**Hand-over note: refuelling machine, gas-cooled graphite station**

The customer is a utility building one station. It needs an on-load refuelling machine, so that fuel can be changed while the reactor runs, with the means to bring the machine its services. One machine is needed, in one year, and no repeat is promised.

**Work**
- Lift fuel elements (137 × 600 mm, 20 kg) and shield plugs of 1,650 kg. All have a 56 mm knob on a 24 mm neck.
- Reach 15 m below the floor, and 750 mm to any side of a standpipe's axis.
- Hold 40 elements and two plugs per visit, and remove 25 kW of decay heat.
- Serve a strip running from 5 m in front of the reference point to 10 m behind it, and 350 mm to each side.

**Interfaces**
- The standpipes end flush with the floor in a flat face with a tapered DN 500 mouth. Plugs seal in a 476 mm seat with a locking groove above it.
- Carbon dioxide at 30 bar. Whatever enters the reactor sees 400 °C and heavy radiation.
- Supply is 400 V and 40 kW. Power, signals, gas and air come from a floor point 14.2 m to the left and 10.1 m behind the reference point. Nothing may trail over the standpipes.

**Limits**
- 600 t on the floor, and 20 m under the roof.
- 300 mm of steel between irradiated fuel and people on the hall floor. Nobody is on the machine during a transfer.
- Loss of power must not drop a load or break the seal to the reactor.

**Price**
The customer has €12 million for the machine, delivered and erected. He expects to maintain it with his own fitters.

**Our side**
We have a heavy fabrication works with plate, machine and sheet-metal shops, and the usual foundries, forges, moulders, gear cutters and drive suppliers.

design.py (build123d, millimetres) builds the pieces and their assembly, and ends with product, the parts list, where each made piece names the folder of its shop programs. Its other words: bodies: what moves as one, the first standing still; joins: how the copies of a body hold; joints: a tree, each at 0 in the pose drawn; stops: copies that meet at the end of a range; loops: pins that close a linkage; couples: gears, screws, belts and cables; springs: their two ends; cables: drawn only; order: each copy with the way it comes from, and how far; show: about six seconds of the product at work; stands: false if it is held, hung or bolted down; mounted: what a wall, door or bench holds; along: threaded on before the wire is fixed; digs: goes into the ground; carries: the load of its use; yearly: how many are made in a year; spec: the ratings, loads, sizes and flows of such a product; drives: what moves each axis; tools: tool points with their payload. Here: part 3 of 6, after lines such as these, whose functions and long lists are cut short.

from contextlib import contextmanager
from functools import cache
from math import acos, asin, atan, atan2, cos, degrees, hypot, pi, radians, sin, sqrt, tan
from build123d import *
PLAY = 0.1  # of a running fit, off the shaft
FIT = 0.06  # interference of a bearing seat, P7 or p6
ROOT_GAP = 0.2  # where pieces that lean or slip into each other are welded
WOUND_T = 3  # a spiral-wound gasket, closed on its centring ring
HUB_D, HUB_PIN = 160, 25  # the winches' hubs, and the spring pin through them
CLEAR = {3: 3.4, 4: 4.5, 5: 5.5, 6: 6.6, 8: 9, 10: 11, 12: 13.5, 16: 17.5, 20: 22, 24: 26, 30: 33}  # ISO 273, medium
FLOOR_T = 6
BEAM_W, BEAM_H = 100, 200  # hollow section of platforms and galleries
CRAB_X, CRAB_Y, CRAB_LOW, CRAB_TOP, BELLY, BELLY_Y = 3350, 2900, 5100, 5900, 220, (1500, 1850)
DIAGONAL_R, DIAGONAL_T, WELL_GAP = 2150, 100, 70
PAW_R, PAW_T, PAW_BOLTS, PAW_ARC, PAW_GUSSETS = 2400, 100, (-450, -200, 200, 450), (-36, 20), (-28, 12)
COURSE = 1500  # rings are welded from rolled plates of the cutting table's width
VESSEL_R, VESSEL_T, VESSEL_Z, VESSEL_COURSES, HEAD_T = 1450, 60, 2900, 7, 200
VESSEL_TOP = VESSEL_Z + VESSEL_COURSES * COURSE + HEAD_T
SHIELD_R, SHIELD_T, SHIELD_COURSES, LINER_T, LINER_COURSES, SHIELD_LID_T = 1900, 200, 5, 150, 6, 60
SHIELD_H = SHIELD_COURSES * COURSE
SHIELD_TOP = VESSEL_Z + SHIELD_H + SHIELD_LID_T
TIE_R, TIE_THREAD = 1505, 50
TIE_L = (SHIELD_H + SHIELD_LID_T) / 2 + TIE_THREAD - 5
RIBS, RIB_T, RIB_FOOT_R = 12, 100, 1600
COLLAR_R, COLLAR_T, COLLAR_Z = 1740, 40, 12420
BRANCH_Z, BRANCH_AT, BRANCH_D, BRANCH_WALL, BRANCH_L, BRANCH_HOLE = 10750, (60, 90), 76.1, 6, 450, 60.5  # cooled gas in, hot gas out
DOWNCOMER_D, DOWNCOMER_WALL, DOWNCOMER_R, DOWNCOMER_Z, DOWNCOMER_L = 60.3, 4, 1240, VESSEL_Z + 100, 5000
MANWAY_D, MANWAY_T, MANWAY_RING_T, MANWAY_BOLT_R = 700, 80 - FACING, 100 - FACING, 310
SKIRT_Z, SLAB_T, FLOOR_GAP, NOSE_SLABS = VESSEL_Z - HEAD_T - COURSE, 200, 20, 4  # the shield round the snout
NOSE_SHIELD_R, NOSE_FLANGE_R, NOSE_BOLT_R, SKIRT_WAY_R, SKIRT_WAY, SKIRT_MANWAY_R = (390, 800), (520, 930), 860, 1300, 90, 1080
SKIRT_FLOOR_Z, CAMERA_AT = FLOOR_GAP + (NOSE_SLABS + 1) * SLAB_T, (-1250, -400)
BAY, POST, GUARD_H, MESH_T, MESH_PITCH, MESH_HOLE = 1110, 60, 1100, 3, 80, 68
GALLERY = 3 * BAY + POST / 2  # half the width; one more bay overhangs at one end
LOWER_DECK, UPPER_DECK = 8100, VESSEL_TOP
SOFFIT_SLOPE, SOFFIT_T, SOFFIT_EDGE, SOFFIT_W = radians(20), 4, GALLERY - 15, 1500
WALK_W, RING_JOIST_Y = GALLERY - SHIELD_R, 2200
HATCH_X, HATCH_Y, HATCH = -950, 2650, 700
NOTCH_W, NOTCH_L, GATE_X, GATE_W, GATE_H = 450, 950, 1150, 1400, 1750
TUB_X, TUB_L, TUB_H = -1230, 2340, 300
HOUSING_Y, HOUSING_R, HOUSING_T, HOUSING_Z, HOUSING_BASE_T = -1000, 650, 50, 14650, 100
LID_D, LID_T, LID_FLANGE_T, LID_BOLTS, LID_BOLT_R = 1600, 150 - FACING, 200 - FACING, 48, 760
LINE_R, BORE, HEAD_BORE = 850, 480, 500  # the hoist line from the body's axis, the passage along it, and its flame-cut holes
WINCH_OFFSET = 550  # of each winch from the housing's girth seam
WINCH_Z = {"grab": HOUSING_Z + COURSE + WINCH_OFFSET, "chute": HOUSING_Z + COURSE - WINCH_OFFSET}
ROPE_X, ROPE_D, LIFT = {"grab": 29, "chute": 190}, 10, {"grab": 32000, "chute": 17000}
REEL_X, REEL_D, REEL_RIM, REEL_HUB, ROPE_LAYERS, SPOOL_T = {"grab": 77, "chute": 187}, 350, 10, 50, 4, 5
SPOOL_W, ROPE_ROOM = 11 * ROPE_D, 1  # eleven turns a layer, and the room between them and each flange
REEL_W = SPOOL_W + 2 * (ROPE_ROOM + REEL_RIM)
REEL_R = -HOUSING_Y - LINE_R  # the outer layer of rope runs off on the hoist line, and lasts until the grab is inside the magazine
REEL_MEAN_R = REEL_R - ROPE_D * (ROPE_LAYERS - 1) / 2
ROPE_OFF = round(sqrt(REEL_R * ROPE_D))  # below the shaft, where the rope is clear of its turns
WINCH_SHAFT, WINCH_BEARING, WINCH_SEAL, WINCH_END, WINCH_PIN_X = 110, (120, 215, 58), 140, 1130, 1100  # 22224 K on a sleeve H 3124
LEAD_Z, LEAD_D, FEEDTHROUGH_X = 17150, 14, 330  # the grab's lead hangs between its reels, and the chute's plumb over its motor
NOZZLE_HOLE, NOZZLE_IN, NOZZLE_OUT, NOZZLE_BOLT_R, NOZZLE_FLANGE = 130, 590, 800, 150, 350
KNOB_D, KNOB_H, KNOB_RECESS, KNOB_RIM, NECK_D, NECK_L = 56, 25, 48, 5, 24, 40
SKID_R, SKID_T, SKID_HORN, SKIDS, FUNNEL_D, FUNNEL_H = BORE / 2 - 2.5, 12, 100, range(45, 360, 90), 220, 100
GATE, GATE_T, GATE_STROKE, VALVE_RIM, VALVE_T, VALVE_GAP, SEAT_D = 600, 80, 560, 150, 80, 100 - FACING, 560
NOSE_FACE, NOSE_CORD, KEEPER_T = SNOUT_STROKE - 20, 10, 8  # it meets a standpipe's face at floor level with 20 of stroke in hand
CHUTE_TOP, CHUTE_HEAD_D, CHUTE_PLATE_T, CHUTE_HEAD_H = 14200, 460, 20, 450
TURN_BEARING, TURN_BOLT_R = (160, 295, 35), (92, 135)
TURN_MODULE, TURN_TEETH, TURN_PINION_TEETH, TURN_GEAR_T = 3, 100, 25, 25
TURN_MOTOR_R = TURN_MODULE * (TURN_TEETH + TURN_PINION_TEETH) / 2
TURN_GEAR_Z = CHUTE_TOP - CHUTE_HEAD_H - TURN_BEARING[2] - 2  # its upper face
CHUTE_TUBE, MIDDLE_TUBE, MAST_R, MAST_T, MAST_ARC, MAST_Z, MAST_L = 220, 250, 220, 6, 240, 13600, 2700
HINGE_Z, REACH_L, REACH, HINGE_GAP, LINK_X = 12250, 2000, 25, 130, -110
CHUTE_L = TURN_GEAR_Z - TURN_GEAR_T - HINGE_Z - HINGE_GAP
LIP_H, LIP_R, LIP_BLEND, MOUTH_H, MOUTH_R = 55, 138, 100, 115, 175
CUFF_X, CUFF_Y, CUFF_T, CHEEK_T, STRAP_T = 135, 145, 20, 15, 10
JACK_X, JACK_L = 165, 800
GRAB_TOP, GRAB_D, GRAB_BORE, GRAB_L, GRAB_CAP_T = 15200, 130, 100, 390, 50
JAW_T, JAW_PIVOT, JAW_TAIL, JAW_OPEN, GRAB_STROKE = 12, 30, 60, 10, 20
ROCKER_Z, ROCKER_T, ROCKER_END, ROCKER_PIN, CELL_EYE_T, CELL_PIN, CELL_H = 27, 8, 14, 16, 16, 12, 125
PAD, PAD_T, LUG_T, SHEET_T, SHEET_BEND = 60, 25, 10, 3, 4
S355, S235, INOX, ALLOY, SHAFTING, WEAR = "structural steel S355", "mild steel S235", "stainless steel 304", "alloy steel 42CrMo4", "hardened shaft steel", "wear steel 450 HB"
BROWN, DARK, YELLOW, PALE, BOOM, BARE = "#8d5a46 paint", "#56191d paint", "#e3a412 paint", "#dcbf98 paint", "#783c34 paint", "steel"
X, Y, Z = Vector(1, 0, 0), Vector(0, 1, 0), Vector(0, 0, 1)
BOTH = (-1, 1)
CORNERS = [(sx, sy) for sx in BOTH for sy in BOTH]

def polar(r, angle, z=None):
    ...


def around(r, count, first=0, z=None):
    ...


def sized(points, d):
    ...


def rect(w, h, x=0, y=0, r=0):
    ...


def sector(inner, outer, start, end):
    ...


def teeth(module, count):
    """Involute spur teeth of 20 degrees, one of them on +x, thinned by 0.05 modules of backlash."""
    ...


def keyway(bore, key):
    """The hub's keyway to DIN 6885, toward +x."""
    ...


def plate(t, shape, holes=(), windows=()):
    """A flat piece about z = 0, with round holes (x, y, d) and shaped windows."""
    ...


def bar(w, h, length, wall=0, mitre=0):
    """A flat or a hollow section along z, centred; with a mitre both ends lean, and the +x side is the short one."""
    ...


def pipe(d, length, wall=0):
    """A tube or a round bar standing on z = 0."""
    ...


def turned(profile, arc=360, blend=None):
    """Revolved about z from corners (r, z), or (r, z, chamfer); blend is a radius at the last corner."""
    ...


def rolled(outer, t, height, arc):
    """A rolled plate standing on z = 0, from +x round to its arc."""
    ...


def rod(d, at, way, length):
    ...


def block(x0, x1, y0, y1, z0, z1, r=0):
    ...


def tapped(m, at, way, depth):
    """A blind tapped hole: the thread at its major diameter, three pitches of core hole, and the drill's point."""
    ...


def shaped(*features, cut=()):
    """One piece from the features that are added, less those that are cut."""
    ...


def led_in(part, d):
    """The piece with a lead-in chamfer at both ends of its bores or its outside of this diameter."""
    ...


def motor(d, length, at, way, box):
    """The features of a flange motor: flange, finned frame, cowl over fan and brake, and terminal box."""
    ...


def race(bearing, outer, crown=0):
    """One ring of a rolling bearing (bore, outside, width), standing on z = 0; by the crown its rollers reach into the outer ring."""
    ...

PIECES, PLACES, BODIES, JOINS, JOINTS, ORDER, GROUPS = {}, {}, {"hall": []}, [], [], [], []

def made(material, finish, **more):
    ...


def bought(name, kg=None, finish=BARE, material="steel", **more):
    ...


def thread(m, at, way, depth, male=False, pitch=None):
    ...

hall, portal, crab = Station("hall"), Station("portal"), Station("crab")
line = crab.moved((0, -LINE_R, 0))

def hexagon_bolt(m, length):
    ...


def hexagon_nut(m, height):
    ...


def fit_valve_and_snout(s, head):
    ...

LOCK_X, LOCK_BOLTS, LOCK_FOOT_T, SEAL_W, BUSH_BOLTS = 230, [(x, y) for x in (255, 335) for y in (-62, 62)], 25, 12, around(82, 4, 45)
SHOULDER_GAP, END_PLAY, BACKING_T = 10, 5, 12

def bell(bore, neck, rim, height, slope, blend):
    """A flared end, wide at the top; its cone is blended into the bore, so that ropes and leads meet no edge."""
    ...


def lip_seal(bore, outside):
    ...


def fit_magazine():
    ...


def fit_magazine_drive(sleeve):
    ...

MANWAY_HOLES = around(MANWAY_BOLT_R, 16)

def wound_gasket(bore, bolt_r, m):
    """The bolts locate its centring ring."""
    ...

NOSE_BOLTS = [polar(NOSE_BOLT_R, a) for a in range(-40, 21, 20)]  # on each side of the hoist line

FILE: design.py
@made(S355, DARK)
def make_rib():
    return plate(RIB_T, [(VESSEL_R, SHIELD_TOP), (RIB_FOOT_R, SHIELD_TOP), (COLLAR_R - 5, COLLAR_Z), (VESSEL_R, COLLAR_Z)])


@made(S355, DARK)
def make_collar_floor():
    return plate(COLLAR_T, sector(VESSEL_R + 5, COLLAR_R, 0, 90))


@made(S355, DARK)
def make_collar():
    return rolled(COLLAR_R, COLLAR_T, UPPER_DECK - FLOOR_T - COLLAR_Z - COLLAR_T, 90)


PAW_HOLES = [(DIAGONAL_R, y - (CRAB_X - CRAB_Y) / sqrt(2)) for y in PAW_BOLTS]


@made(S355, DARK)
def make_paw():
    return plate(PAW_T, sector(SHIELD_R, PAW_R, *PAW_ARC), sized(PAW_HOLES, CLEAR[24]))


@made(S355, DARK)
def make_paw_gusset():
    return plate(80, [(SHIELD_R, 0), (PAW_R - 30, 0), (PAW_R - 30, 60), (SHIELD_R + 60, 700), (SHIELD_R, 700)])


def ring(s, name, z, count, first, below=None, way=Z):
    """Segments welded into a ring, and to the ring below; gives the segment at any angle."""
    parts = []
    for k in range(count):
        a = first + 360 * k / count
        neighbours = parts[-1:] + parts[:1] * (k == count - 1 > 1)
        parts.append(s.put(name if isinstance(name, str) else name[k], (0, 0, z), x=polar(1, a, 0), way=way, weld=neighbours + ([below(a + 10)] if below else [])))
    return lambda angle: parts[int((angle - first) % 360 * count // 360)]


def fit_lower_shield(s, skirt):
    """It comes down to the pile cap all round the snout; its nose is unbolted over the service pit."""
    z = SKIRT_FLOOR_Z + SLAB_T / 2
    with s.aside("skirt floor", -Z, 2600) as f:
        slabs = [f.moved(sx=-1).lay("Skirt nose floor", (0, 0, z), weld=skirt(240))]
        slabs.append(f.put("Skirt nose floor", (0, 0, z), weld=[slabs[0], skirt(300)]))
        for a in range(0, 240, 60):
            slabs.append(f.put("Skirt manway floor" if a == 60 else "Skirt floor", (0, 0, z), x=polar(1, a, 0), weld=[slabs[-1], skirt(a)] + slabs[:1] * (a == 180)))
        ring(f, "Shield liner", SKIRT_FLOOR_Z + SLAB_T, 4, 12, lambda a: slabs[int((a + 150) % 360 // 60)])
    hatch = s.moved(turn=60).moved((SKIRT_MANWAY_R, 0, SKIRT_FLOOR_Z))
    hatch.put("Manway cover", (0, 0, -MANWAY_T / 2), -Z)
    hatch.many("Bolt M24x140", [(*p, -MANWAY_T) for p in MANWAY_HOLES], -Z, travel=150)
    with s.moved((0, -LINE_R, 0)).aside("nose shield", -Z) as n:
        halves = [n.moved(sx=sx).lay("Nose shield flange", (0, 0, z - SLAB_T)) for sx in BOTH]
        JOINS.append([*halves, "weld"])
        above = lambda a: halves[cos(radians(a)) > 0]
        for k in range(NOSE_SLABS):
            above = ring(n, "Nose shield", z - (k + 2) * SLAB_T, 2, 45 * (k + 1), above, -Z)
    s.many("Bolt M24x240", [(sx * x, y - LINE_R, SKIRT_FLOOR_Z - SLAB_T) for sx in BOTH for x, y in NOSE_BOLTS], -Z, travel=300)
    hang(s, "Camera", (*CAMERA_AT, SKIRT_FLOOR_Z), -Z, X, slabs[-1])


def fit_manway(head):
    s = crab.moved((0, LINE_R, VESSEL_TOP + MANWAY_RING_T))
    s.put("Manway ring", (0, 0, -MANWAY_RING_T / 2), weld=head)
    s.put("Manway gasket", (0, 0, WOUND_T / 2))
    s.put("Manway cover", (0, 0, WOUND_T + MANWAY_T / 2))
    s.many("Bolt M24x140", [(*p, WOUND_T + MANWAY_T) for p in MANWAY_HOLES], travel=150)


SHELL = {}


def build_body():
    with crab.aside("lower body", Z, 6000) as s:
        front = s.lay("Bottom head front", (0, 0, VESSEL_Z - HEAD_T / 2))
        back = s.lay("Bottom head back", (0, 0, VESSEL_Z - HEAD_T / 2), -X, -Y, weld=front)
        vessel = lambda angle: back if angle % 360 < 180 else front
        floor = liner = blocks = ring(s, "Shield floor", VESSEL_Z - HEAD_T / 2, 4, 0, vessel)
        for k in range(SHIELD_COURSES):
            vessel = SHELL["vessel", k] = ring(s, "Vessel shell", VESSEL_Z + k * COURSE, 3, 60 * (1 - k % 2), vessel)
        with s.moved(turn=BRANCH_AT[0]).moved((DOWNCOMER_R, 0, 0)).aside("downcomer", [-X * 300, Z * 8000]) as d:
            downcomer = d.put("Downcomer", (0, 0, DOWNCOMER_Z))
            for k in (1, 3):
                d.put("Downcomer stay", (0, 0, VESSEL_Z + k * COURSE + 200), travel=DOWNCOMER_L, weld=[downcomer, SHELL["vessel", k](BRANCH_AT[0])])
        ties = around(TIE_R, 8, 22.5)
        lower = s.many("Tie rod", [(*p, VESSEL_Z - TIE_THREAD) for p in ties])
        upper = s.many("Tie rod", [(*p, VESSEL_Z - TIE_THREAD + 2 * TIE_L) for p in ties], -Z, way=Z)
        JOINS.extend([a, b, "weld"] for a, b in zip(lower, upper))
        for k in range(LINER_COURSES):
            liner = ring(s, "Shield liner", VESSEL_Z + k * SHIELD_H / LINER_COURSES, 4, 45 * (k % 2), liner)
        for k in range(SHIELD_COURSES):
            blocks = SHELL["shield", k] = ring(s, "Shield block", VESSEL_Z + k * COURSE, 4, 12 + 45 * (k % 2), blocks)
        lid = ring(s, "Shield lid", SHIELD_TOP - SHIELD_LID_T / 2, 4, 0)
        s.many("Nut M30", [(*p, SHIELD_TOP) for p in ties])
        for sx, sy in CORNERS:
            spokes = [s.moved(sx=sx, sy=sy).moved(turn=45 + a) for a in (0, *PAW_GUSSETS)]
            walls = [SHELL["shield", (CRAB_TOP - VESSEL_Z) // COURSE](degrees(atan2(spoke.axes[0].Y, spoke.axes[0].X))) for spoke in spokes]
            paw = spokes[0].lay("Paw", (0, 0, CRAB_TOP + PAW_T / 2), way=X, weld=walls[0])
            for spoke, wall in zip(spokes[1:], walls[1:]):
                spoke.lay("Paw gusset", (0, 0, CRAB_TOP + PAW_T), X, Z, weld=[paw, wall])
        fit_valve_and_snout(s.moved((0, -LINE_R, 0)), front)
        fit_lower_shield(s, ring(s, "Shield block", SKIRT_Z, 4, 57, floor, -Z))
        s.put("Spindle bush", (0, 0, VESSEL_Z), travel=8000)
        s.many("Bolt M16x50", [(*p, VESSEL_Z + 20) for p in BUSH_BOLTS], travel=8000)
    for sx, sy in CORNERS:
        crab.moved(sx=sx, sy=sy).moved(turn=45).many("Bolt M24x140", [(*p, CRAB_TOP + PAW_T) for p in PAW_HOLES], travel=200)
    fit_magazine()
    ribbed = ring(crab, ["Vessel branch shell", "Vessel shell", "Vessel shell"], VESSEL_Z + SHIELD_H, 3, 0, vessel)
    vessel = ring(crab, "Vessel shell", VESSEL_Z + SHIELD_H + COURSE, 3, 60, ribbed)
    for a in BRANCH_AT:
        crab.put("Pipe stub", polar(VESSEL_R, a, BRANCH_Z), polar(1, a, 0), weld=ribbed(a))
    crab.moved(turn=BRANCH_AT[0]).lay("Downcomer bend", (DOWNCOMER_R, 0, BRANCH_Z), X, Z, [-X * 300, Z * 6000], weld=[downcomer, ribbed(BRANCH_AT[0])])
    front = SHELL["top"] = crab.lay("Top head half", (0, 0, VESSEL_TOP - HEAD_T / 2), weld=[vessel(240), vessel(330)])  # welded, not flanged; a manway leads in
    back = crab.lay("Top head half", (0, 0, VESSEL_TOP - HEAD_T / 2), -X, -Y, weld=[front, vessel(30), vessel(120)])
    fit_manway(back)
    pitch = 360 // RIBS
    for a in (200, 230):
        crab.put("Rating plate", (0, 0, COLLAR_Z - 470), x=polar(1, a, 0), way=polar(1, a + 10, 0), weld=vessel(a))
    ribs = SHELL["ribs"] = [crab.moved(turn=a).lay("Rib", (0, 0, 0), X, Z, X, weld=[ribbed(a), lid(a)]) for a in range(pitch // 2, 360, pitch)]
    floor = ring(crab, "Collar floor", COLLAR_Z + COLLAR_T / 2, 4, 0, lambda a: ribs[int(a // pitch)])
    SHELL["collar"] = ring(crab, "Collar", COLLAR_Z + COLLAR_T, 4, 20, floor)
    fit_magazine_drive(crab.put("Spindle sleeve", (0, 0, VESSEL_TOP), travel=600, weld=[front, back]))


# ======== Chute: a head on two ropes, a slotted mast that turns, and three inner lengths that fold out
# Its ropes pass through the magazine, so it is hoisted before each step of the magazine, while the grab holds the element within the shield
# Its drives and the grab are built for the reactor's heat and radiation, and are washed by cool gas that is fed down the snout

TURN_MOTOR_BOLTS, TURN_KEY, TURN_SHAFT, TURN_PILOT = [(-52, TURN_MOTOR_R), (52, TURN_MOTOR_R)], (6, 6), 20, 40
TURN_DOWEL_AT, TURN_DOWEL_OUT = 30, 12  # two dowels stand this far out of each of the bearing's rings
TURN_DOWELS = [around(r, 2, TURN_DOWEL_AT) for r in TURN_BOLT_R]  # in the inner and the outer ring
DOWEL_HOLE, DOWEL_SLOT_W, DOWEL_SLOT_SPAN, DOWEL_SLOT_DEPTH = 8.03, 8.1, 2, 14  # one finds a reamed hole, and the other a radial slot that takes up their distance
HOT_DUTY = "ceramic-insulated and dry-lubricated for 400 C, 40 bar and 100 MGy"
CHUTE_FLOOR, COIL_R, COIL_AT = CHUTE_TOP - CHUTE_HEAD_H, 175, 160
COIL_FROM = polar(COIL_R, COIL_AT)
JACK_STROKE = JACK_L - hypot(JACK_L - JACK_X * sin(radians(REACH)), JACK_X * (1 - cos(radians(REACH))))


@made(INOX, "stainless steel")
def make_chute_head_top():
    holes = [(0, 0, FUNNEL_D + 2 * ROOT_GAP), (0, TURN_MOTOR_R, 40), *sized(around(TURN_BOLT_R[1], 6), 26), *[(sx * ROPE_X["chute"], 0, 16) for sx in BOTH]]
    return plate(CHUTE_PLATE_T, CHUTE_HEAD_D, holes)


def dowel_slot(at, face):
    """The room of a dowel's slot, sunk into the face of a plate at this height."""
    with BuildSketch() as slot:
        SlotCenterToCenter(DOWEL_SLOT_SPAN, DOWEL_SLOT_W, rotation=TURN_DOWEL_AT)
    return Pos(*at, face) * plate(2 * DOWEL_SLOT_DEPTH, slot.sketch)


@made(INOX, "stainless steel")
def make_chute_head_floor():
    hole, slot = TURN_DOWELS[1]
    holes = [(0, 0, 225), (0, TURN_MOTOR_R, TURN_PILOT), (*COIL_FROM, 24), (*hole, DOWEL_HOLE), *sized(TURN_MOTOR_BOLTS, 12), *sized(around(TURN_BOLT_R[1], 6), CLEAR[10])]
    return shaped(plate(CHUTE_PLATE_T, CHUTE_HEAD_D, holes), cut=[dowel_slot(slot, -CHUTE_PLATE_T / 2)])


@made(INOX, "stainless steel")
def make_chute_skid():
    """Four of them lead the head past every edge of the passage, and seat it in the notches of the standpipe's sleeve."""
    r, h, t = CHUTE_HEAD_D / 2, CHUTE_HEAD_H, CHUTE_PLATE_T + 2 * ROOT_GAP
    return plate(SKID_T, [(r - 25, -60), (r - 15, -60), (SKID_R, -10, 40), (SKID_R, h + 10, 40), (r - 30, h + SKID_HORN), (r - 45, h + SKID_HORN), (r - 45, h),
                          (r, h), (r, h - t), (r - 25, h - t), (r - 25, t), (r, t), (r, 0), (r - 25, 0)])


@made(INOX, "stainless steel")
def make_mast_fin():
    inner, outer = CHUTE_TUBE / 2 + 5, MAST_R + 2 * MAST_T
    return plate(SKID_T, [(inner, 0), (inner, -170), (inner + 20, -170), (outer, -60, 30), (outer, -30, 30), (MAST_R, 0)])


TURN_RING = "stainless crossed roller bearing 160 x 295 x 35 with bolt and dowel holes, dry-lubricated for 400 C, static 140 kN"


@bought(TURN_RING, 5)
def make_turn_bearing_inner():
    return shaped(Pos(0, 0, -2) * plate(TURN_BEARING[2], 228, [(0, 0, TURN_BEARING[0]), *sized(around(TURN_BOLT_R[0], 6), CLEAR[10]), *sized(TURN_DOWELS[0], 8)]))


@bought(TURN_RING, 6.4, threads=[thread(10, p, -Z, TURN_BEARING[2]) for p in around(TURN_BOLT_R[1], 6, z=TURN_BEARING[2] / 2)])
def make_turn_bearing_outer():
    return plate(TURN_BEARING[2], TURN_BEARING[1], [(0, 0, 228 + PLAY), *sized(around(TURN_BOLT_R[1], 6), 10), *sized(TURN_DOWELS[1], 8)])


@made(INOX, "stainless steel")
def make_turn_gear():
    hole, slot = TURN_DOWELS[0]
    gear = plate(TURN_GEAR_T, teeth(TURN_MODULE, TURN_TEETH), [(0, 0, TURN_BEARING[0]), *sized(around(TURN_BOLT_R[0], 6), 10), (*hole, DOWEL_HOLE)])
    return shaped(gear, cut=[dowel_slot(slot, TURN_GEAR_T / 2)])


@made("steel C45", "blackened steel")
def make_turn_pinion():
    return plate(TURN_GEAR_T, teeth(TURN_MODULE, TURN_PINION_TEETH), [(0, 0, TURN_SHAFT)], [keyway(TURN_SHAFT, TURN_KEY)])


TURN_DRIVE = f"planetary gear motor 70 mm, 230 V 60 W, 450:1, with brake and resolver, 45 N m at 6.7 rpm, {HOT_DUTY}"


@bought(TURN_DRIVE, 4, "stainless steel")
def make_turn_gear_motor():
    return shaped(block(-65, 65, -35, 35, 0, 8), pipe(70, 110), pipe(62, 260), rod(TURN_PILOT - PLAY / 2, (0, 0, 0), -Z, 5),
                  cut=[rod(TURN_SHAFT + PLAY, (0, 0, -5), Z, 45), *[rod(CLEAR[12], (x, 0, 0), Z, 8) for x, _ in TURN_MOTOR_BOLTS]])


TURN_TIP = TURN_GEAR_Z - TURN_GEAR_T - CHUTE_FLOOR - CHUTE_PLATE_T


@bought(TURN_DRIVE, 0.3, threads=[thread(8, (0, 0, TURN_TIP), Z, 24)])
def make_turn_output():
    shoulder = TURN_TIP + TURN_GEAR_T
    return shaped(rod(TURN_SHAFT, (0, 0, TURN_TIP), Z, 40 - TURN_TIP), rod(TURN_SHAFT + 5, (0, 0, shoulder), Z, 10),
                  block(-TURN_KEY[0] / 2, TURN_KEY[0] / 2, 0, TURN_SHAFT / 2 + 2.5, TURN_TIP + 1, shoulder - 1), cut=[tapped(8, (0, 0, TURN_TIP), Z, 24)])


@made(INOX, "stainless steel")
def make_pinion_washer():
    return plate(4, 32, [(0, 0, CLEAR[8])])


@made(INOX, "stainless steel")
def make_chute_tube():
    return pipe(CHUTE_TUBE, CHUTE_L, 5)  # it turns with the mast, so hinges do for gimbals


@made(INOX, "stainless steel")
def make_chute_middle_tube():
    return pipe(MIDDLE_TUBE, REACH_L + CUFF_T, 5)  # wider, so that grab and element pass the kinks


@made(INOX, "stainless steel")
def make_chute_lip():
    return bell(MIDDLE_TUBE - 10, MIDDLE_TUBE, LIP_R, LIP_H, 30, LIP_BLEND)  # the saddle of ropes and lead at each kink, which keeps them off the other tube's end


@made(INOX, "stainless steel")
def make_chute_mouth():
    return bell(CHUTE_TUBE - 10, CHUTE_TUBE, MOUTH_R, MOUTH_H, 35, 50)  # it gathers the rising grab even with the ropes against the wall


@made(INOX, "stainless steel")
def make_slotted_tube():
    return rolled(MAST_R + MAST_T, MAST_T, MAST_L, MAST_ARC)


@made(INOX, "stainless steel")
def make_mast_ring():
    return plate(CUFF_T, 2 * MAST_R, [(0, 0, CHUTE_TUBE + 2 * ROOT_GAP), (JACK_X, 0, 24)])


@made(INOX, "stainless steel")
def make_cuff():
    return plate(CUFF_T, rect(2 * CUFF_X, 2 * CUFF_Y), [(0, 0, CHUTE_TUBE + 2 * ROOT_GAP)])


@made(INOX, "stainless steel")
def make_hinge_cuff():
    y = CUFF_Y - 0.5
    half = [(CUFF_X, -60), (CUFF_X, 60), (60, y), (-60, y)]
    return shaped(plate(CUFF_T, half + [(-a, -b) for a, b in half], [(0, 0, MIDDLE_TUBE + 2 * ROOT_GAP)]), cut=[rod(10, (0, -y, 0), Y, 2 * y)])


@made(INOX, "stainless steel")
def make_hinge_cheek():
    top = HINGE_GAP + CUFF_T
    return plate(CHEEK_T, [(LINK_X - 22, -22, 15), (22, -22, 15), (80, top), (-CUFF_X, top)], [(0, 0, 12), (LINK_X, 0, 10)])


@made(INOX, "stainless steel")
def make_parallel_link():
    return plate(STRAP_T, rect(40, REACH_L + 40, y=-REACH_L / 2, r=15), [(0, 0, 12), (0, -REACH_L, 12)])


def jack_lug(tube):
    """One side of a fork; it laps the cuff, and its tail is welded along the tube."""
    wall = sqrt(tube**2 - CUFF_T**2) / 2
    corners = [(CUFF_X, 20), (CUFF_X, -CUFF_T / 2), (wall, -CUFF_T / 2), (wall, -130), (wall + 8, -130), (JACK_X + 20, -20, 15), (JACK_X + 20, 20, 15)]
    return plate(STRAP_T, corners, [(JACK_X, 0, 12.2)])


@made(INOX, "stainless steel")
def make_jack_lug():
    return jack_lug(CHUTE_TUBE)


@made(INOX, "stainless steel")
def make_rod_lug():
    return jack_lug(MIDDLE_TUBE)


def shoulder_screw(length):
    body = turned([(0, -16), (5, -16), (5, 0), (5.98, 0), (5.98, length), (9, length), (9, length + 8, 0.7), (0, length + 8)])
    return shaped(body, cut=[Pos(0, 0, length + 8) * plate(10, around(6 / sqrt(3), 6))])


@bought("shoulder screw 12 x 12, M10, ISO 7379, 12.9, with locking patch", 0.035, threads=[thread(10, (0, 0, 0), -Z, 16, True)])
def make_short_shoulder_screw():
    return shoulder_screw(12)


@bought("shoulder screw 12 x 16, M10, ISO 7379, 12.9, with locking patch", 0.04, threads=[thread(10, (0, 0, 0), -Z, 16, True)])
def make_hinge_screw():
    return shoulder_screw(16)


@bought("shoulder screw 12 x 40, M10, ISO 7379, 12.9", 0.06, threads=[thread(10, (0, 0, 0), -Z, 16, True)])
def make_long_shoulder_screw():
    return shoulder_screw(40)


@bought("all-metal lock nut M10, ISO 7042, class 10", 0.013, threads=[thread(10, (0, 0, 0), Z, 10)])
def make_lock_nut():
    return hexagon_nut(10, 10)


REACH_JACK = f"ball-screw actuator 10 kN x 70, 230 V 80 W, 3 mm/s, with resolver and power-on brake, {HOT_DUTY}"  # unpowered it runs back, and the chute folds by its weight


@bought(REACH_JACK, 5.5, "stainless steel")
def make_reach_jack():
    return shaped(block(-16, 16, -9.8, 9.8, -40, 16), rod(60, (0, 0, -35), -Z, 500),
                  cut=[rod(12, (0, -10, 0), Y, 20), rod(18 + PLAY, (0, 0, -500), -Z, 35), rod(40 + PLAY, (0, 0, -500), Z, 40 + JACK_STROKE)])


@bought(REACH_JACK, 1, "chrome")
def make_reach_rod():
    return shaped(rod(40, (0, 0, -500), Z, 40), rod(18, (0, 0, -JACK_L), Z, JACK_L - 490), rod(32, (0, -9.8, -JACK_L), Y, 19.6), cut=[rod(12, (0, -10, -JACK_L), Y, 20)])

def fit_chute():
    low, fork = HINGE_Z - REACH_L, (CUFF_T + STRAP_T) / 2
    with line.moved(body="mast").aside("chute", Z, 10000) as m:
        tube = m.put("Chute tube", (0, 0, HINGE_Z + HINGE_GAP))
        cuff, jack_cuff = (m.lay("Cuff", (0, 0, z), travel=1500, weld=tube) for z in (HINGE_Z + HINGE_GAP + CUFF_T / 2, HINGE_Z + JACK_L))
        for sy in BOTH:
            m.lay("Jack lug", (0, sy * fork, HINGE_Z + JACK_L), X, -Z, X, weld=[jack_cuff, tube])
            m.lay("Hinge cheek", (0, sy * (CUFF_Y + CHEEK_T / 2), HINGE_Z), X, Z, sy * Y, weld=cuff)
        last = m.lay("Mast ring", (0, 0, MAST_Z - CUFF_T / 2), weld=tube)
        m.lay("Turn gear", (0, 0, TURN_GEAR_Z - TURN_GEAR_T / 2), weld=tube)
        with m.moved(body="chute middle").aside("middle length", -Z) as s:
            tube = s.put("Chute middle tube", (0, 0, low - CUFF_T / 2))
            s.lay("Hinge cuff", (0, 0, low), way=-Z, weld=tube)
            cuff = s.lay("Hinge cuff", (0, 0, HINGE_Z), weld=tube)
            for z, out in ((low, -Z), (HINGE_Z, Z)):
                s.put("Chute lip", Z * z + out * CUFF_T / 2, out, weld=tube)
            for sy in BOTH:
                s.lay("Rod lug", (0, sy * fork, HINGE_Z), X, Z, X, weld=[cuff, tube])
        with m.moved(body="chute foot").aside("lower length", -Z) as s:
            tube = s.put("Chute tube", (0, 0, low - HINGE_GAP - CHUTE_L))
            s.put("Chute mouth", (0, 0, low - HINGE_GAP - CHUTE_L), -Z, weld=tube)
            cuff = s.lay("Cuff", (0, 0, low - HINGE_GAP - CUFF_T / 2), weld=tube)
            for sy in BOTH:
                s.lay("Hinge cheek", (0, sy * (CUFF_Y + CHEEK_T / 2), low), X, -Z, sy * Y, weld=cuff)
        for sy in BOTH:
            m.many("Hinge screw", [(0, sy * (CUFF_Y - 0.5), z) for z in (HINGE_Z, low)], sy * Y, travel=300, body="chute middle")
            link = "front link" if sy < 0 else "back link"
            m.lay("Parallel link", (LINK_X, sy * (CUFF_Y + CHEEK_T + 6), HINGE_Z), X, Z, sy * Y, body=link)
            m.joint(link, "hinge", link, (LINK_X, sy * CUFF_Y, HINGE_Z), -Y)
            for z, body in ((HINGE_Z, "mast"), (low, "chute foot")):
                m.put("Short shoulder screw", (LINK_X, sy * (CUFF_Y + CHEEK_T), z), sy * Y, body=body)
        m.unit({"Reach jack": "jack", "Reach rod": "jack rod"}, (JACK_X, 0, HINGE_Z + JACK_L), way=X)
        for z, body in ((HINGE_Z + JACK_L, "mast"), (HINGE_Z, "chute middle")):
            m.put("Long shoulder screw", (JACK_X, -fork - STRAP_T / 2, z), Y, body=body)
            m.put("Lock nut", (JACK_X, -fork - STRAP_T / 2, z), -Y, body=body)
        for k in (1, 2):
            last = m.put("Slotted tube", (0, 0, MAST_Z - k * MAST_L), x=polar(1, 180 - MAST_ARC / 2, 0), way=-Z, travel=5500, weld=last)
        last = m.lay("Mast ring", (0, 0, MAST_Z - 2 * MAST_L + CUFF_T / 2), way=-Z, weld=last)
        for a in SKIDS:
            m.moved(turn=a).lay("Mast fin", (0, 0, MAST_Z - 2 * MAST_L), X, Z, -Z, weld=last)
        with m.aside("turn bearing", Z, 300) as s:
            inner, outer = s.unit({"Turn bearing inner": "mast", "Turn bearing outer": "chute"}, (0, 0, CHUTE_FLOOR - TURN_BEARING[2] / 2))
            s.many("Dowel 8x40", [(*p, TURN_GEAR_Z - TURN_DOWEL_OUT) for p in TURN_DOWELS[0]], way=-Z, press=inner)
            s.many("Dowel 8x40", [(*p, CHUTE_FLOOR + TURN_DOWEL_OUT) for p in TURN_DOWELS[1]], -Z, way=Z, body="chute", press=outer)
        m.many("Bolt M10x55", around(TURN_BOLT_R[0], 6, z=TURN_GEAR_Z + TURN_BEARING[2]))
        h = m.moved(body="chute")
        with h.aside("chute head") as s:
            spokes = [s.moved((0, 0, CHUTE_FLOOR), a) for a in SKIDS]
            first = spokes[0].lay("Chute skid", (0, 0, 0), X, Z, X)
            plates = [s.lay(name, (0, 0, z), way=-X - Y, weld=first)
                      for name, z in (("Chute head floor", CHUTE_FLOOR + CHUTE_PLATE_T / 2), ("Chute head top", CHUTE_TOP - CHUTE_PLATE_T / 2))]
            for spoke in spokes[1:]:
                spoke.lay("Chute skid", (0, 0, 0), X, Z, X, weld=plates)
            s.put("Funnel", (0, 0, CHUTE_TOP - FUNNEL_H), weld=plates[1])
            s.many("Rope socket", [(sx * ROPE_X["chute"], 0, CHUTE_TOP) for sx in BOTH])
        h.many("Bolt M10x55", around(TURN_BOLT_R[1], 6, z=CHUTE_FLOOR + CHUTE_PLATE_T), travel=600)
        h.unit({"Turn gear motor": "chute", "Turn output": "turn pinion"}, (0, TURN_MOTOR_R, CHUTE_FLOOR + CHUTE_PLATE_T), way=[Z * 100, Y * 300])
        h.many("Bolt M12x25", [(*p, CHUTE_FLOOR + CHUTE_PLATE_T + 8) for p in TURN_MOTOR_BOLTS], way=[Z * 40, Y * 300])
        h.put("Turn pinion", (0, TURN_MOTOR_R, TURN_GEAR_Z - TURN_GEAR_T / 2), x=Y, way=[-Z * 40, Y * 300], body="turn pinion")
        for name, below in (("Pinion washer", 2), ("Bolt M8x25", 4)):
            h.put(name, (0, TURN_MOTOR_R, TURN_GEAR_Z - TURN_GEAR_T - below), -Z, way=[-Z * 40, Y * 300], body="turn pinion")
    h.joint("chute turn", "hinge", "mast", (0, 0, CHUTE_FLOOR), Z, range=[-180, 180])
    h.joint("turn pinion", "hinge", "turn pinion", (0, TURN_MOTOR_R, CHUTE_FLOOR), Z)
    m.joint("chute reach", "hinge", "chute middle", (0, 0, HINGE_Z), -Y, range=[0, REACH], after={"snout": NOSE_FACE, "valve": GATE_STROKE, "chute winch": degrees(LIFT["chute"] / REEL_MEAN_R)})
    m.moved(body="chute middle").joint("chute foot", "hinge", "chute foot", (0, 0, low), Y)
    m.joint("jack", "hinge", "jack", (JACK_X, 0, HINGE_Z + JACK_L), Y)
    m.moved(body="jack").joint("jack rod", "slide", "jack rod", (JACK_X, 0, HINGE_Z + JACK_L - 500), Z, range=[0, JACK_STROKE])


# ======== Grab: a spring shuts two crossed hooks, and their teeth lock behind the knob's rim; the solenoid can open them only once the load is set down

SOLENOID_Z, SOLENOID_L, SPRING_L, CLEVIS_L = -GRAB_CAP_T - 30, 150, 55, 80
JAW_Z = -GRAB_CAP_T - GRAB_L + JAW_PIVOT
JAW_SLOT = (0, JAW_TAIL), polar(JAW_TAIL + GRAB_STROKE, 90 - JAW_OPEN)
SPRING = {"wire": 2.5, "outer": 38, "active_coils": 6, "free_length": 85, "fitted_length": SPRING_L, "ends": "closed"}
SOCKET_H, CELL_R, GRAB_LEAD_Y = 90, 16, 36
ROCKER_Y, ROCKER_CHEEK_Y = (CELL_EYE_T + ROCKER_T) / 2 + 0.25, CELL_EYE_T / 2 + 1.5 * ROCKER_T + 0.75
ROCKER_SWING = degrees(asin((ROCKER_Z - ROCKER_END) / ROPE_X["grab"]))
CAP_PIN, CAP_PIN_X, CAP_PIN_DOWN, JAW_PIN, GRAB_PIN_L, HOOK_Z = 12, 19, 15, 20, 120, -108
CAP_SPIGOT_R, CAP_PIN_Z = (GRAB_BORE - 4 * PLAY) / 2, -GRAB_CAP_T - CAP_PIN_DOWN
CAP_SPOT_Y, CAP_SPOT_D = 41, 16  # the spot faces in the spigot, on which the drill enters and leaves square


@bought("swaged rope socket 10 with length adjuster, stud M16", 0.33, "stainless steel", threads=[thread(16, (0, 0, 0), -Z, 20, True)])
def make_rope_socket():
    return turned([(0, -20), (8, -20), (8, 0), (14, 0), (14, 20), (8, SOCKET_H), (0, SOCKET_H)])


@bought("tension load cell 20 kN with eye 13 and rope socket 10, welded gauges for 400 C, 40 bar and 100 MGy", 0.5, "stainless steel")
def make_load_cell():
    body = turned([(0, 35), (CELL_R, 35, 3), (CELL_R, 75), (ROPE_D / 2 + 2, CELL_H), (0, CELL_H)])
    return shaped(body, Plane.XZ * plate(CELL_EYE_T, [(-13, -13, 12), (13, -13, 12), (10, 40), (-10, 40)], [(0, 0, CELL_PIN + 1)]))  # it hangs on its pin like a shackle


@made("stainless steel 420", "stainless steel")
def make_rocker():
    """Two of them share the load between the ropes, over 26 of difference in length."""
    ends = [(sx * ROPE_X["grab"], 0) for sx in BOTH]
    with BuildSketch() as beam:
        SlotCenterToCenter(2 * ROPE_X["grab"], 2 * ROCKER_END)
        Circle(ROCKER_END + 4)
    return plate(ROCKER_T, beam.sketch, [(0, 0, ROCKER_PIN + 0.5), *sized(ends, CELL_PIN)])


@made(INOX, "stainless steel")
def make_rocker_cheek():
    return plate(ROCKER_T, [(-36, -ROCKER_Z), (36, -ROCKER_Z), (20, 22, 15), (-20, 22, 15)], [(0, 0, ROCKER_PIN)])


@made(INOX, "stainless steel")
def make_grab_cap():
    body = turned([(0, SOLENOID_Z), (CAP_SPIGOT_R, SOLENOID_Z, 1), (CAP_SPIGOT_R, -GRAB_CAP_T), (GRAB_D / 2, -GRAB_CAP_T), (GRAB_D / 2, 8 - GRAB_CAP_T), (ROPE_X["grab"] + CELL_R + 1, 0), (0, 0)])
    return shaped(body, cut=[rod(CLEAR[12], (0, 0, 0), -Z, -SOLENOID_Z), *[rod(LEAD_D + 1, (0, sy * GRAB_LEAD_Y, 0), -Z, -SOLENOID_Z) for sy in BOTH],
                             *[rod(CAP_SPOT_D, (sx * CAP_PIN_X, sy * CAP_SPOT_Y, CAP_PIN_Z), sy * Y, CAP_SPIGOT_R) for sx, sy in CORNERS],
                             *[rod(CAP_PIN + 2 * PLAY, (sx * CAP_PIN_X, -GRAB_D, CAP_PIN_Z), Y, 2 * GRAB_D) for sx in BOTH]])


@made(INOX, "stainless steel")
def make_grab_barrel():
    return shaped(pipe(GRAB_D, GRAB_L, (GRAB_D - GRAB_BORE) / 2), cut=[
        rod(JAW_PIN + 0.02 - FIT, (0, -GRAB_D, JAW_PIVOT), Y, 2 * GRAB_D), *[rod(CAP_PIN, (sx * CAP_PIN_X, -GRAB_D, GRAB_L - CAP_PIN_DOWN), Y, 2 * GRAB_D) for sx in BOTH]])


@made(INOX, "stainless steel")
def make_grab_horn():
    """Two of them land on the load, centre its knob, and keep it from sliding out of the hooks sideways."""
    inner, outer = KNOB_D / 2 + 2, GRAB_D / 2 - 1
    return plate(20, [(inner, -JAW_PIVOT), (inner, HOOK_Z, 5), (50, HOOK_Z - 30), (58, HOOK_Z - 30), (outer, HOOK_Z, 30), (outer, -JAW_PIVOT)])


GRAB_SOLENOID = f"pull solenoid 80 x 150, 230 V 0.3 A, 150 N over 20 mm, with two position switches, {HOT_DUTY}"


@bought(GRAB_SOLENOID, 4.5, "stainless steel", threads=[thread(12, (0, 0, 0), -Z, 24)])
def make_grab_solenoid():
    bore, room = 15 + PLAY / 2, 20 + PLAY / 2
    return shaped(turned([(0, 0), (40, 0), (40, -SOLENOID_L), (bore, -SOLENOID_L), (bore, -120), (room, -120), (room, GRAB_STROKE - 70), (0, GRAB_STROKE - 70)]), cut=[tapped(12, (0, 0, 0), -Z, 24)])


@bought(GRAB_SOLENOID, 0.95, threads=[thread(10, (0, 0, -SOLENOID_L - SPRING_L), -Z, 18, True)])
def make_grab_plunger():
    end = -SOLENOID_L - SPRING_L
    return turned([(0, -70), (20, -70), (20, -120), (15, -120), (15, end), (5, end), (5, end - 18), (0, end - 18)])


@made("spring steel", BARE)
def make_grab_spring():
    return pipe(SPRING["outer"], SPRING_L, SPRING["wire"])


CLEVIS_Z = SOLENOID_Z - SOLENOID_L - SPRING_L
CLEVIS_W, CLEVIS_GAP, CLEVIS_BACK, CLEVIS_ROOT, JAW_SLOT_W, JAW_BORE = 40, 2 * JAW_T + 0.6, 22, 6.5, 8.3, JAW_PIN + 0.03


@made(INOX, "stainless steel")
def make_grab_clevis():
    w, gap = CLEVIS_W / 2, CLEVIS_GAP / 2
    right = [(w, 0), (w, -CLEVIS_L), (gap, -CLEVIS_L), (gap, -CLEVIS_BACK, CLEVIS_ROOT)]
    fork = plate(CLEVIS_W, right + [(-c[0], *c[1:]) for c in right[::-1]])
    return shaped(fork, cut=[rod(10, (0, 0, 0), -Y, CLEVIS_BACK + 7), rod(8, (-w, JAW_Z + JAW_TAIL - CLEVIS_Z, 0), X, CLEVIS_W)])


@made("stainless steel 420", "stainless steel")
def make_grab_jaw():
    tip, tooth, throat, back, gullet, end = NECK_D / 2, KNOB_RECESS / 2 - 4, KNOB_D / 2 + 4, GRAB_BORE / 2 - 2, HOOK_Z - KNOB_RIM - 2, HOOK_Z - 26  # under load the tips close on the neck
    corners = [(-20, -12, 10), (throat, -70, 10), (throat, gullet, 3), (tooth, gullet, 2), (tooth, HOOK_Z), (tip, HOOK_Z), (tip, gullet - 5), (throat, end, 3), (back, end, 10), (back, -62, 15),
               (21, 12, 20), (28, 70, 10), (26, 93, 6), (2, 93, 6), (-15, 65, 10)]
    with BuildSketch() as slot:
        SlotCenterPoint((Vector(JAW_SLOT[0]) + Vector(JAW_SLOT[1])) / 2, JAW_SLOT[1], JAW_SLOT_W)
    return plate(JAW_T, corners, [(0, 0, JAW_BORE)], [slot.sketch])


@bought("ISO2338 12x120")
def make_cap_pin():
    return pipe(CAP_PIN, GRAB_PIN_L)


@bought("hardened dowel pin DIN 6325 20 m6 x 120", 0.3)
def make_jaw_pin():
    return led_in(pipe(JAW_PIN + 0.02, GRAB_PIN_L), JAW_PIN)


def fit_rocker(here, cheeks):
    cells = {"left cell": -ROPE_X["grab"], "right cell": ROPE_X["grab"]}
    with here.moved(body="rocker").aside("rocker", Z, 300) as r:
        pins = r.many("Dowel 12x32", [(x, -16, 0) for x in cells.values()], Y, press=r.lay("Rocker", (0, -ROCKER_Y, 0), X, Z))
        for body, x in cells.items():
            r.put("Load cell", (x, 0, 0), way=Y, body=body)
        r.lay("Rocker", (0, ROCKER_Y, 0), X, Z, Y, press=pins)
    here.put("Dowel 16x50", (0, -25, 0), Y, press=cheeks)
    here.joint("rocker", "hinge", "rocker", (0, 0, 0), Y, range=[-ROCKER_SWING, ROCKER_SWING], holds_by="load")
    for body, x in cells.items():
        r.joint(body, "hinge", body, (x, 0, 0), Y, slack=True, holds_by="load")  # its rope keeps it upright


def fit_grab():
    with line.moved((0, 0, GRAB_TOP), body="grab").aside("grab", Z, 3800) as s:
        cap = s.put("Grab cap")
        cheeks = [s.lay("Rocker cheek", (0, sy * ROCKER_CHEEK_Y, ROCKER_Z), X, Z, weld=cap) for sy in BOTH]
        s.unit({"Grab solenoid": "grab", "Grab plunger": "plunger"}, (0, 0, SOLENOID_Z), way=-Z)
        s.put("Bolt M12x100")
        s.put("Grab spring", (0, 0, CLEVIS_Z), way=-Z)
        clevis = s.lay("Grab clevis", (0, 0, CLEVIS_Z), Y, Z, -Z, body="plunger")
        for side, jaw in zip(BOTH, ("left jaw", "right jaw")):
            s.lay("Grab jaw", (0, side * (JAW_T / 2 + PLAY), JAW_Z), side * X, Z, -Z, body=jaw)
            s.joint(jaw, "hinge", jaw, (0, 0, JAW_Z), -side * Y)
        s.put("Dowel 8x40", (0, -20, JAW_Z + JAW_TAIL), Y, body="plunger", press=clevis)
        with s.aside("grab barrel", -Z, 600) as b:
            barrel = b.put("Grab barrel", (0, 0, -GRAB_CAP_T - GRAB_L))
            for sy in BOTH:
                b.lay("Grab horn", (0, 0, JAW_Z), sy * Y, Z, -Z, weld=barrel)
        # The mouths of the pins' holes are then peened over, and drawn plain
        s.many("Cap pin", [(sx * CAP_PIN_X, -GRAB_PIN_L / 2, CAP_PIN_Z) for sx in BOTH], Y, travel=300, press=barrel)
        s.put("Jaw pin", (0, -GRAB_PIN_L / 2, JAW_Z), Y, press=barrel)
        fit_rocker(s.moved((0, 0, ROCKER_Z)), cheeks)
        s.joint("grab", "slide", "plunger", (0, 0, SOLENOID_Z - 100), Z, range=[0, GRAB_STROKE])


# ======== Hoist housing, with one winch for the grab and one for the chute

LID_Z = HOUSING_Z + 2 * COURSE + LID_FLANGE_T
LID_TOP = LID_Z + WOUND_T + LID_T
LID_HOLES = around(LID_BOLT_R, LID_BOLTS, 180 / LID_BOLTS)
HALF_LID_HOLES = LID_HOLES[:LID_BOLTS // 2]
HUB_L, SLEEVE_NUT_L = WINCH_END - NOZZLE_OUT, 30


@made(S355, DARK)
def make_housing_neck():
    return pipe(600, HOUSING_Z - HOUSING_BASE_T - VESSEL_TOP, 50)


@made(S355, DARK)
def make_housing_base():
    return plate(HOUSING_BASE_T, 2 * HOUSING_R, [(0, REEL_R, HEAD_BORE)])


@made(S355, DARK)
def make_housing_shell():
    return shaped(rolled(HOUSING_R, HOUSING_T, COURSE, 180), cut=[rod(NOZZLE_HOLE, (0, 0, WINCH_OFFSET), Y, 2 * HOUSING_R)])


@made(S355, DARK)
def make_housing_flange():
    return shaped(plate(LID_FLANGE_T, sector(HOUSING_R - HOUSING_T, LID_D / 2, 0, 180)), cut=[tapped(30, (*p, LID_FLANGE_T / 2), -Z, 55) for p in HALF_LID_HOLES])


@bought("spiral-wound gasket DN 1200 PN 40, stainless and graphite, with inner and centring rings", 13)
def make_lid_gasket():
    return wound_gasket(2 * (HOUSING_R - HOUSING_T), LID_BOLT_R, 30)


@made(S355, DARK)
def make_housing_lid():
    return plate(LID_T, sector(0, LID_D / 2, 0, 180), [(0, FEEDTHROUGH_X, 30), *sized(HALF_LID_HOLES, CLEAR[30])])


@bought("closure bolt M30 x 200 with tall cap head, 46 across flats, 8.8", 2.2, DARK, threads=[thread(30, (0, 0, 0), -Z, 200, True)])
def make_closure_bolt():
    return shaped(Pos(0, 0, 70) * hexagon_bolt(30, 270), pipe(45, 70))


@bought("pressure-tight feedthrough M30, 24 poles 250 V, PN 40, with sealing ring and keyed sockets", 1.2, "stainless steel", threads=[thread(30, (0, 0, 0), -Z, LID_T, True)])
def make_feedthrough():
    return shaped(hexagon_bolt(30, LID_T + 10), pipe(34, 50))


@bought("twin spring cable reel 560, 2 x 35 m of screened lead 24 x 0.5 mm2 in mica, glass and stainless braid for 400 C, with slip rings and guide rollers", 60, "stainless steel")
def make_lead_reel():
    drop = LID_Z + WOUND_T - PAD_T - LEAD_Z
    return on_pads("Lead reel", block(-110, 110, -160, 25, 5, 340), rod(560, (-90, REEL_R - 270, 320), X, 180), block(-30, 30, REEL_R - 40, REEL_R + TURN_MOTOR_R + 40, 320, drop))


@made(S355, DARK)
def make_winch_nozzle():
    end, wall, spigot = NOZZLE_OUT - NOZZLE_IN, HOUSING_R - NOZZLE_IN, NOZZLE_HOLE / 2 - ROOT_GAP
    seat, floor, bore, rim = WINCH_BEARING[1] / 2, end - WINCH_BEARING[2] - BACKING_T, WINCH_SHAFT / 2 + 1, NOZZLE_FLANGE / 2
    body = turned([(bore, 0), (spigot, 0, 1), (spigot, wall), (seat + 25, wall), (seat + 25, end - 40), (rim, end - 40, 1), (rim, end, 1), (seat, end, 1), (seat, floor),
                   (WINCH_SEAL / 2, floor, 1), (WINCH_SEAL / 2, floor - 2 * SEAL_W), (bore, floor - 2 * SEAL_W)])
    return shaped(body, cut=[rod(24, p, -Z, 40) for p in around(NOZZLE_BOLT_R, 4, 45, end)])


@bought("pressure shaft seal 110 x 140 x 12, FKM, 40 bar", 0.11, "black rubber", "rubber FKM")
def make_winch_seal():
    return lip_seal(WINCH_SHAFT, WINCH_SEAL)


@made(S355, BARE)
def make_backing_ring():
    """It takes the gas load off the seals, and passes it on by the bearing's outer ring alone."""
    bore, r = WINCH_SHAFT / 2 + 0.5, WINCH_BEARING[1] / 2 - PLAY
    return turned([(bore, 0), (r, 0, 0.5), (r, BACKING_T, 0.5), (r - 10, BACKING_T), (r - 10, BACKING_T - 2), (bore, BACKING_T - 2)])


SLEEVED_BEARING = "spherical roller bearing 22224 K, 120 x 215 x 58, with adapter sleeve H 3124 for a 110 shaft"


@bought(SLEEVED_BEARING, 6)
def make_winch_bearing_inner():
    width = WINCH_BEARING[2]
    sleeve = turned([(WINCH_SHAFT / 2, 0), (62, 0), (62, width + 2), (77.5, width + 2), (77.5, width + 22, 2), (60, width + 22), (60, width + SLEEVE_NUT_L), (WINCH_SHAFT / 2, width + SLEEVE_NUT_L)])
    return shaped(race(WINCH_BEARING, False), sleeve)


@bought(SLEEVED_BEARING, 5.2)
def make_winch_bearing_outer():
    return race(WINCH_BEARING, True)


def winch_pins(load):
    return [sx * x for sx in BOTH for x in (REEL_X[load] + (REEL_W + REEL_HUB) / 2, WINCH_PIN_X)]  # cross pins in place of keys


@made(SHAFTING, BARE)
def make_winch_shaft():
    holes = sorted({x for load in REEL_X for x in winch_pins(load)})  # it fits either winch
    return shaped(led_in(pipe(WINCH_SHAFT, 2 * WINCH_END), WINCH_SHAFT), cut=[rod(HUB_PIN, (-WINCH_SHAFT, 0, WINCH_END + x), X, 2 * WINCH_SHAFT) for x in holes])


SPOOL_R = REEL_R - (ROPE_LAYERS - 0.5) * ROPE_D
REEL_CORE = SPOOL_R - SPOOL_T


@made(S355, BARE)
def make_rope_reel():
    half, rim, bore = REEL_W / 2, REEL_D / 2, WINCH_SHAFT / 2
    body = turned([(bore, -half, 1), (rim, -half, 1), (rim, REEL_RIM - half), (REEL_CORE, REEL_RIM - half), (REEL_CORE, half - REEL_RIM), (rim, half - REEL_RIM), (rim, half, 1),
                   (HUB_D / 2, half), (HUB_D / 2, half + REEL_HUB, 1), (bore, half + REEL_HUB, 1)])
    return shaped(body, cut=[rod(HUB_PIN, (-HUB_D, 0, half + REEL_HUB / 2), X, 2 * HUB_D), rod(ROPE_D + 2, (0, SPOOL_R + ROPE_D, half - REEL_RIM), Z, REEL_RIM)])


@bought("weld-on spooling half shell 220 x 110, parallel-grooved for rope 10", 1.4)
def make_spooling_shell():
    return rolled(SPOOL_R, SPOOL_T, SPOOL_W, 180)  # its eleven grooves keep both ropes in step; drawn plain


@bought("wire rope 10, 8 x 19 compacted, grade 1960, dry-lubricated, breaking load 90 kN, 39 m with a swaged stop", 18)
def make_wound_rope():
    half, end = SPOOL_W / 2, SPOOL_R + ROPE_D
    turns = turned([(SPOOL_R, -half, 2), (REEL_R + ROPE_D / 2, -half, 2), (REEL_R + ROPE_D / 2, half, 2), (SPOOL_R, half, 2)])  # 11 a layer, drawn as one ring
    return shaped(turns, rod(ROPE_D, (0, end, 0), Z, REEL_W / 2), rod(2 * ROPE_D, (0, end, REEL_W / 2), Z, 3 * ROPE_D))


HOIST_DRIVE = "bevel-helical gear motor 76:1, 7.5 kW 400 V, with brake and hand drive, 3500 N m at 19 rpm, hollow output 110 in a barrel coupling"
HOIST_BRAKE = "spring-applied multi-disc brake 5000 N m, 24 V, floating splined hub of bore 110, with resolver and overspeed switch"


def flange_mounted(*features):
    """The case of a unit that sits on a winch nozzle."""
    return shaped(pipe(NOZZLE_FLANGE, 20), pipe(220, 110), *features, cut=[pipe(HUB_D + PLAY, HUB_L), *[rod(CLEAR[24], p, Z, 20) for p in around(NOZZLE_BOLT_R, 4, 45, 0)]])


def hollow_shaft():
    r = WINCH_SHAFT / 2
    return shaped(turned([(r, SLEEVE_NUT_L), (HUB_D / 2, SLEEVE_NUT_L), (HUB_D / 2, HUB_L, 1), (r, HUB_L)]), cut=[rod(HUB_PIN, (0, -HUB_D, WINCH_PIN_X - NOZZLE_OUT), Y, 2 * HUB_D)])


@bought(HOIST_DRIVE, 260, BOOM, "cast iron")
def make_hoist_gear_motor():
    case = Pos(0, 0, 185) * plate(170, [(-520, -120, 150), (-150, -330, 250), (300, -300, 250), (480, 260, 60), (-520, 260, 150)])
    return flange_mounted(case, rod(340, (0, 0, 260), Z, 22), rod(200, (-340, 70, 260), Z, 40), *motor(260, 520, (420, 130, 185), X, -Y))


@bought(HOIST_DRIVE, 21)
def make_hoist_output():
    return hollow_shaft()


@bought(HOIST_BRAKE, 75, BOOM, "cast iron")
def make_hoist_brake():
    return flange_mounted(rod(400, (0, 0, 100), Z, 120), rod(200, (0, 0, 210), Z, 65), block(180, 250, -50, 50, 120, 200))


@bought(HOIST_BRAKE, 21)
def make_hoist_brake_hub():
    return hollow_shaft()


def fit_winch(load, nozzles):
    s, body = crab.moved((0, HOUSING_Y, WINCH_Z[load])), f"{load} winch"
    for sx in BOTH:
        with s.moved((sx * REEL_X[load], 0, 0), body=body).aside("reel", Z, 2600) as r:
            reel = r.put("Rope reel", z=sx * X)
            for out in (Y, -Y):
                r.put("Spooling shell", (-SPOOL_W / 2, 0, 0), X, out, X.cross(out), weld=reel)
            r.steps.append({"put": [r.copy("Wound rope", (0, 0, 0), sx * X, None, linked=reel)], "in_place": "wound"})
    shaft = s.put("Winch shaft", (-WINCH_END, 0, 0), X, travel=2 * WINCH_END, body=body)
    for sx, nozzle, parts in zip(BOTH, nozzles, (("Hoist gear motor", "Hoist output"), ("Hoist brake", "Hoist brake hub"))):
        seat = NOZZLE_OUT - WINCH_BEARING[2]
        for k in (2, 1):
            s.put("Winch seal", (sx * (seat - BACKING_T - k * SEAL_W), 0, 0), sx * X, travel=450, press=nozzle)
        s.put("Backing ring", (sx * (seat - BACKING_T), 0, 0), sx * X, travel=450)
        inner, _ = s.unit({"Winch bearing inner": body, "Winch bearing outer": "crab"}, (sx * seat, 0, 0), sx * X, travel=450)
        JOINS.append([inner, shaft, "press"])  # its nut draws the taper sleeve tight on the shaft
        s.unit(dict(zip(parts, ("crab", body))), (sx * NOZZLE_OUT, 0, 0), sx * X, Y, travel=450)
        s.flange_bolts("Bolt M24x60", (sx * (NOZZLE_OUT + 20), 0, 0), sx * X, NOZZLE_BOLT_R, 60)
    for x in winch_pins(load):
        s.put("Hub pin", (x, 0, -HUB_D / 2), way=[Z * (HUB_D + 20), X * x] if abs(x) > HOUSING_R else Z, travel=2600, body=body, press=shaft)
    s.joint(body, "hinge", body, (0, 0, 0), -X, range=[0, degrees(LIFT[load] / REEL_MEAN_R)], after={"snout": NOSE_FACE, "valve": GATE_STROKE})
    line.joint(f"{load} hoist", "cord", load, (0, 0, WINCH_Z[load] - ROPE_OFF), -Z, range=[0, LIFT[load]])  # midway between its two ropes, where they leave the reels


@bought("heavy slotted spring pin ISO 8752 25 x 160", 0.35)
def make_hub_pin():
    return pipe(HUB_PIN + 0.04, HUB_D, 4.5)  # 25.9 across when free; its slit is left out


def build_hoists():
    top, nozzles = crab.moved((0, HOUSING_Y, 0)), {}
    with top.aside("hoist housing") as s:
        neck = s.put("Housing neck", (0, REEL_R, VESSEL_TOP), weld=SHELL["top"])
        below = [s.lay("Housing base", (0, 0, HOUSING_Z - HOUSING_BASE_T / 2), weld=neck)] * 2
        for load, up in (("chute", -1), ("grab", 1)):
            below = [s.put("Housing shell", (0, 0, HOUSING_Z + COURSE), up * Z, -sx * up * Y, Z, weld=under) for sx, under in zip(BOTH, below)]
            JOINS.append([*below, "weld"])
            nozzles[load] = [s.put("Winch nozzle", (sx * NOZZLE_IN, 0, WINCH_Z[load]), sx * X, weld=shell) for sx, shell in zip(BOTH, below)]
        ring(s, "Housing flange", LID_Z - LID_FLANGE_T / 2, 2, 90, lambda a: below[a > 270])
    fit_chute()
    fit_grab()
    for load in ("chute", "grab"):
        fit_winch(load, nozzles[load])
    top.put("Lid gasket", (0, 0, LID_Z + WOUND_T / 2))
    with top.aside("housing lid") as s:
        lid = ring(s, "Housing lid", LID_Z + WOUND_T + LID_T / 2, 2, 90)
        s.many("Feedthrough", [(sx * FEEDTHROUGH_X, 0, LID_TOP) for sx in BOTH], travel=200)
        hang(s, "Lead reel", (0, 0, LID_Z + WOUND_T), -Z, -X, [lid(0), lid(180)])
    top.many("Closure bolt", [(*p, LID_TOP) for p in LID_HOLES], travel=250)


# ======== Galleries: the upper one overhangs to the front, the lower one is the same turned about

LONG_SIDE = 2 * GALLERY + BAY
WALK_L = (GALLERY + SHIELD_R) / 2
HIP = SOFFIT_EDGE - SOFFIT_T / 2 * sin(SOFFIT_SLOPE) - ROOT_GAP
CABLE_GAP = 70  # between the lower gallery and the shield
TUB_W = TUB_H / tan(SOFFIT_SLOPE)


def beam(length):
    return bar(BEAM_W, BEAM_H, length, 6)


def square_tube(length):
    return bar(POST, POST, length, 4)


@made(S235, YELLOW)
def make_end_fascia():
    return beam(GALLERY)


@made(S235, YELLOW)
def make_notched_fascia():
    return beam(GALLERY - NOTCH_W)


@made(S235, YELLOW)
def make_side_fascia():
    return beam(LONG_SIDE / 2 - BEAM_W)


@made(S235, YELLOW)
def make_gallery_joist():
    return beam(GALLERY - BEAM_W)


def bracket(hub, slant):
    """A cantilever between deck and soffit; slant is 1 toward a side and the root of 2 toward a corner."""
    tip = (GALLERY - BEAM_W) * slant - 6 * (slant > 1)
    notch = [(RING_JOIST_Y + side * (BEAM_W / 2 + ROOT_GAP), -deep * BEAM_H) for side, deep in ((1, 0), (1, 1), (-1, 1), (-1, 0)) if slant == 1]
    return plate(12, [(hub, 0), *[(r, 2 * ROOT_GAP - BEAM_H - (SOFFIT_EDGE - (r + 6 * (slant > 1)) / slant) * tan(SOFFIT_SLOPE)) for r in (hub, tip)], (tip, 0), *notch])


@made(S235, YELLOW)
def make_ring_joist():
    return bar(BEAM_W, BEAM_H, 2 * RING_JOIST_Y - 12 * sqrt(2) - ROOT_GAP, 6, pi / 4)


@made(S235, YELLOW)
def make_lower_side_bracket():
    return bracket(SHIELD_R, 1)


@made(S235, YELLOW)
def make_lower_corner_bracket():
    return bracket(SHIELD_R, sqrt(2))


@made(S235, YELLOW)
def make_upper_side_bracket():
    return bracket(COLLAR_R, 1)


@made(S235, YELLOW)
def make_upper_corner_bracket():
    return bracket(COLLAR_R, sqrt(2))


def downslope(y):
    return (HIP - y) / cos(SOFFIT_SLOPE)


def soffit(hub, windows=()):
    """A strip from the fascia down to the body, cut to an arc that meets the body at the middle and at the hip."""
    hip, near = hub / sqrt(2), downslope(hub)
    sag = downslope(hip) - near
    r = (hip**2 + sag**2) / (2 * sag)
    return plate(SOFFIT_T, [(0, 0), (SOFFIT_W, 0), (SOFFIT_W, downslope(SOFFIT_W)), (0, downslope(0))], [(0, near + r, 2 * r)], windows)


@made(S235, YELLOW)
def make_lower_soffit():
    return soffit(SHIELD_R + CABLE_GAP)


@made(S235, YELLOW)
def make_upper_soffit():
    return soffit(COLLAR_R + 10)


SOFFIT_HATCH = rect(HATCH, HATCH / cos(SOFFIT_SLOPE), -HATCH_X, downslope(HATCH_Y), 30)


@made(S235, YELLOW)
def make_lower_hatch_soffit():
    return soffit(SHIELD_R + CABLE_GAP, [SOFFIT_HATCH])


@made(S235, YELLOW)
def make_upper_hatch_soffit():
    return soffit(COLLAR_R + 10, [SOFFIT_HATCH])


@made(S235, YELLOW)
def make_hatch_cover():
    return plate(SOFFIT_T, rect(HATCH + 80, HATCH - 60, y=70, r=20), windows=[rect(130, 35, x, 70, 17) for x in (-200, 200)])  # it lifts off


@made(S235, YELLOW)
def make_hatch_rim():
    return plate(FLOOR_T, rect(HATCH - 4, HATCH - 102, y=49, r=30), windows=[rect(HATCH - 64, HATCH - 162, y=49, r=10)])


@made(S235, YELLOW)
def make_corner_soffit():
    return plate(SOFFIT_T, [(SOFFIT_W, 0), (HIP, 0), (SOFFIT_W, downslope(SOFFIT_W))])


@made(S235, YELLOW)
def make_walk_plate():
    return plate(FLOOR_T, rect(WALK_L, WALK_W, WALK_L / 2, SHIELD_R + WALK_W / 2))


@made(S235, YELLOW)
def make_hatch_plate():
    return plate(FLOOR_T, rect(WALK_L, WALK_W, WALK_L / 2, SHIELD_R + WALK_W / 2), windows=[rect(HATCH, HATCH, SHIELD_R + HATCH_X, HATCH_Y, 30)])


@made(S235, YELLOW)
def make_lower_spandrel():
    return plate(FLOOR_T, rect(SHIELD_R - 650, SHIELD_R - 650, *[(SHIELD_R + 650) / 2] * 2), [(0, 0, 2 * (SHIELD_R + CABLE_GAP))])


@made(S235, YELLOW)
def make_upper_spandrel():
    return plate(FLOOR_T, [(0, 0), (SHIELD_R, SHIELD_R), (0, SHIELD_R)], [(0, 0, 2 * VESSEL_R + 10)])
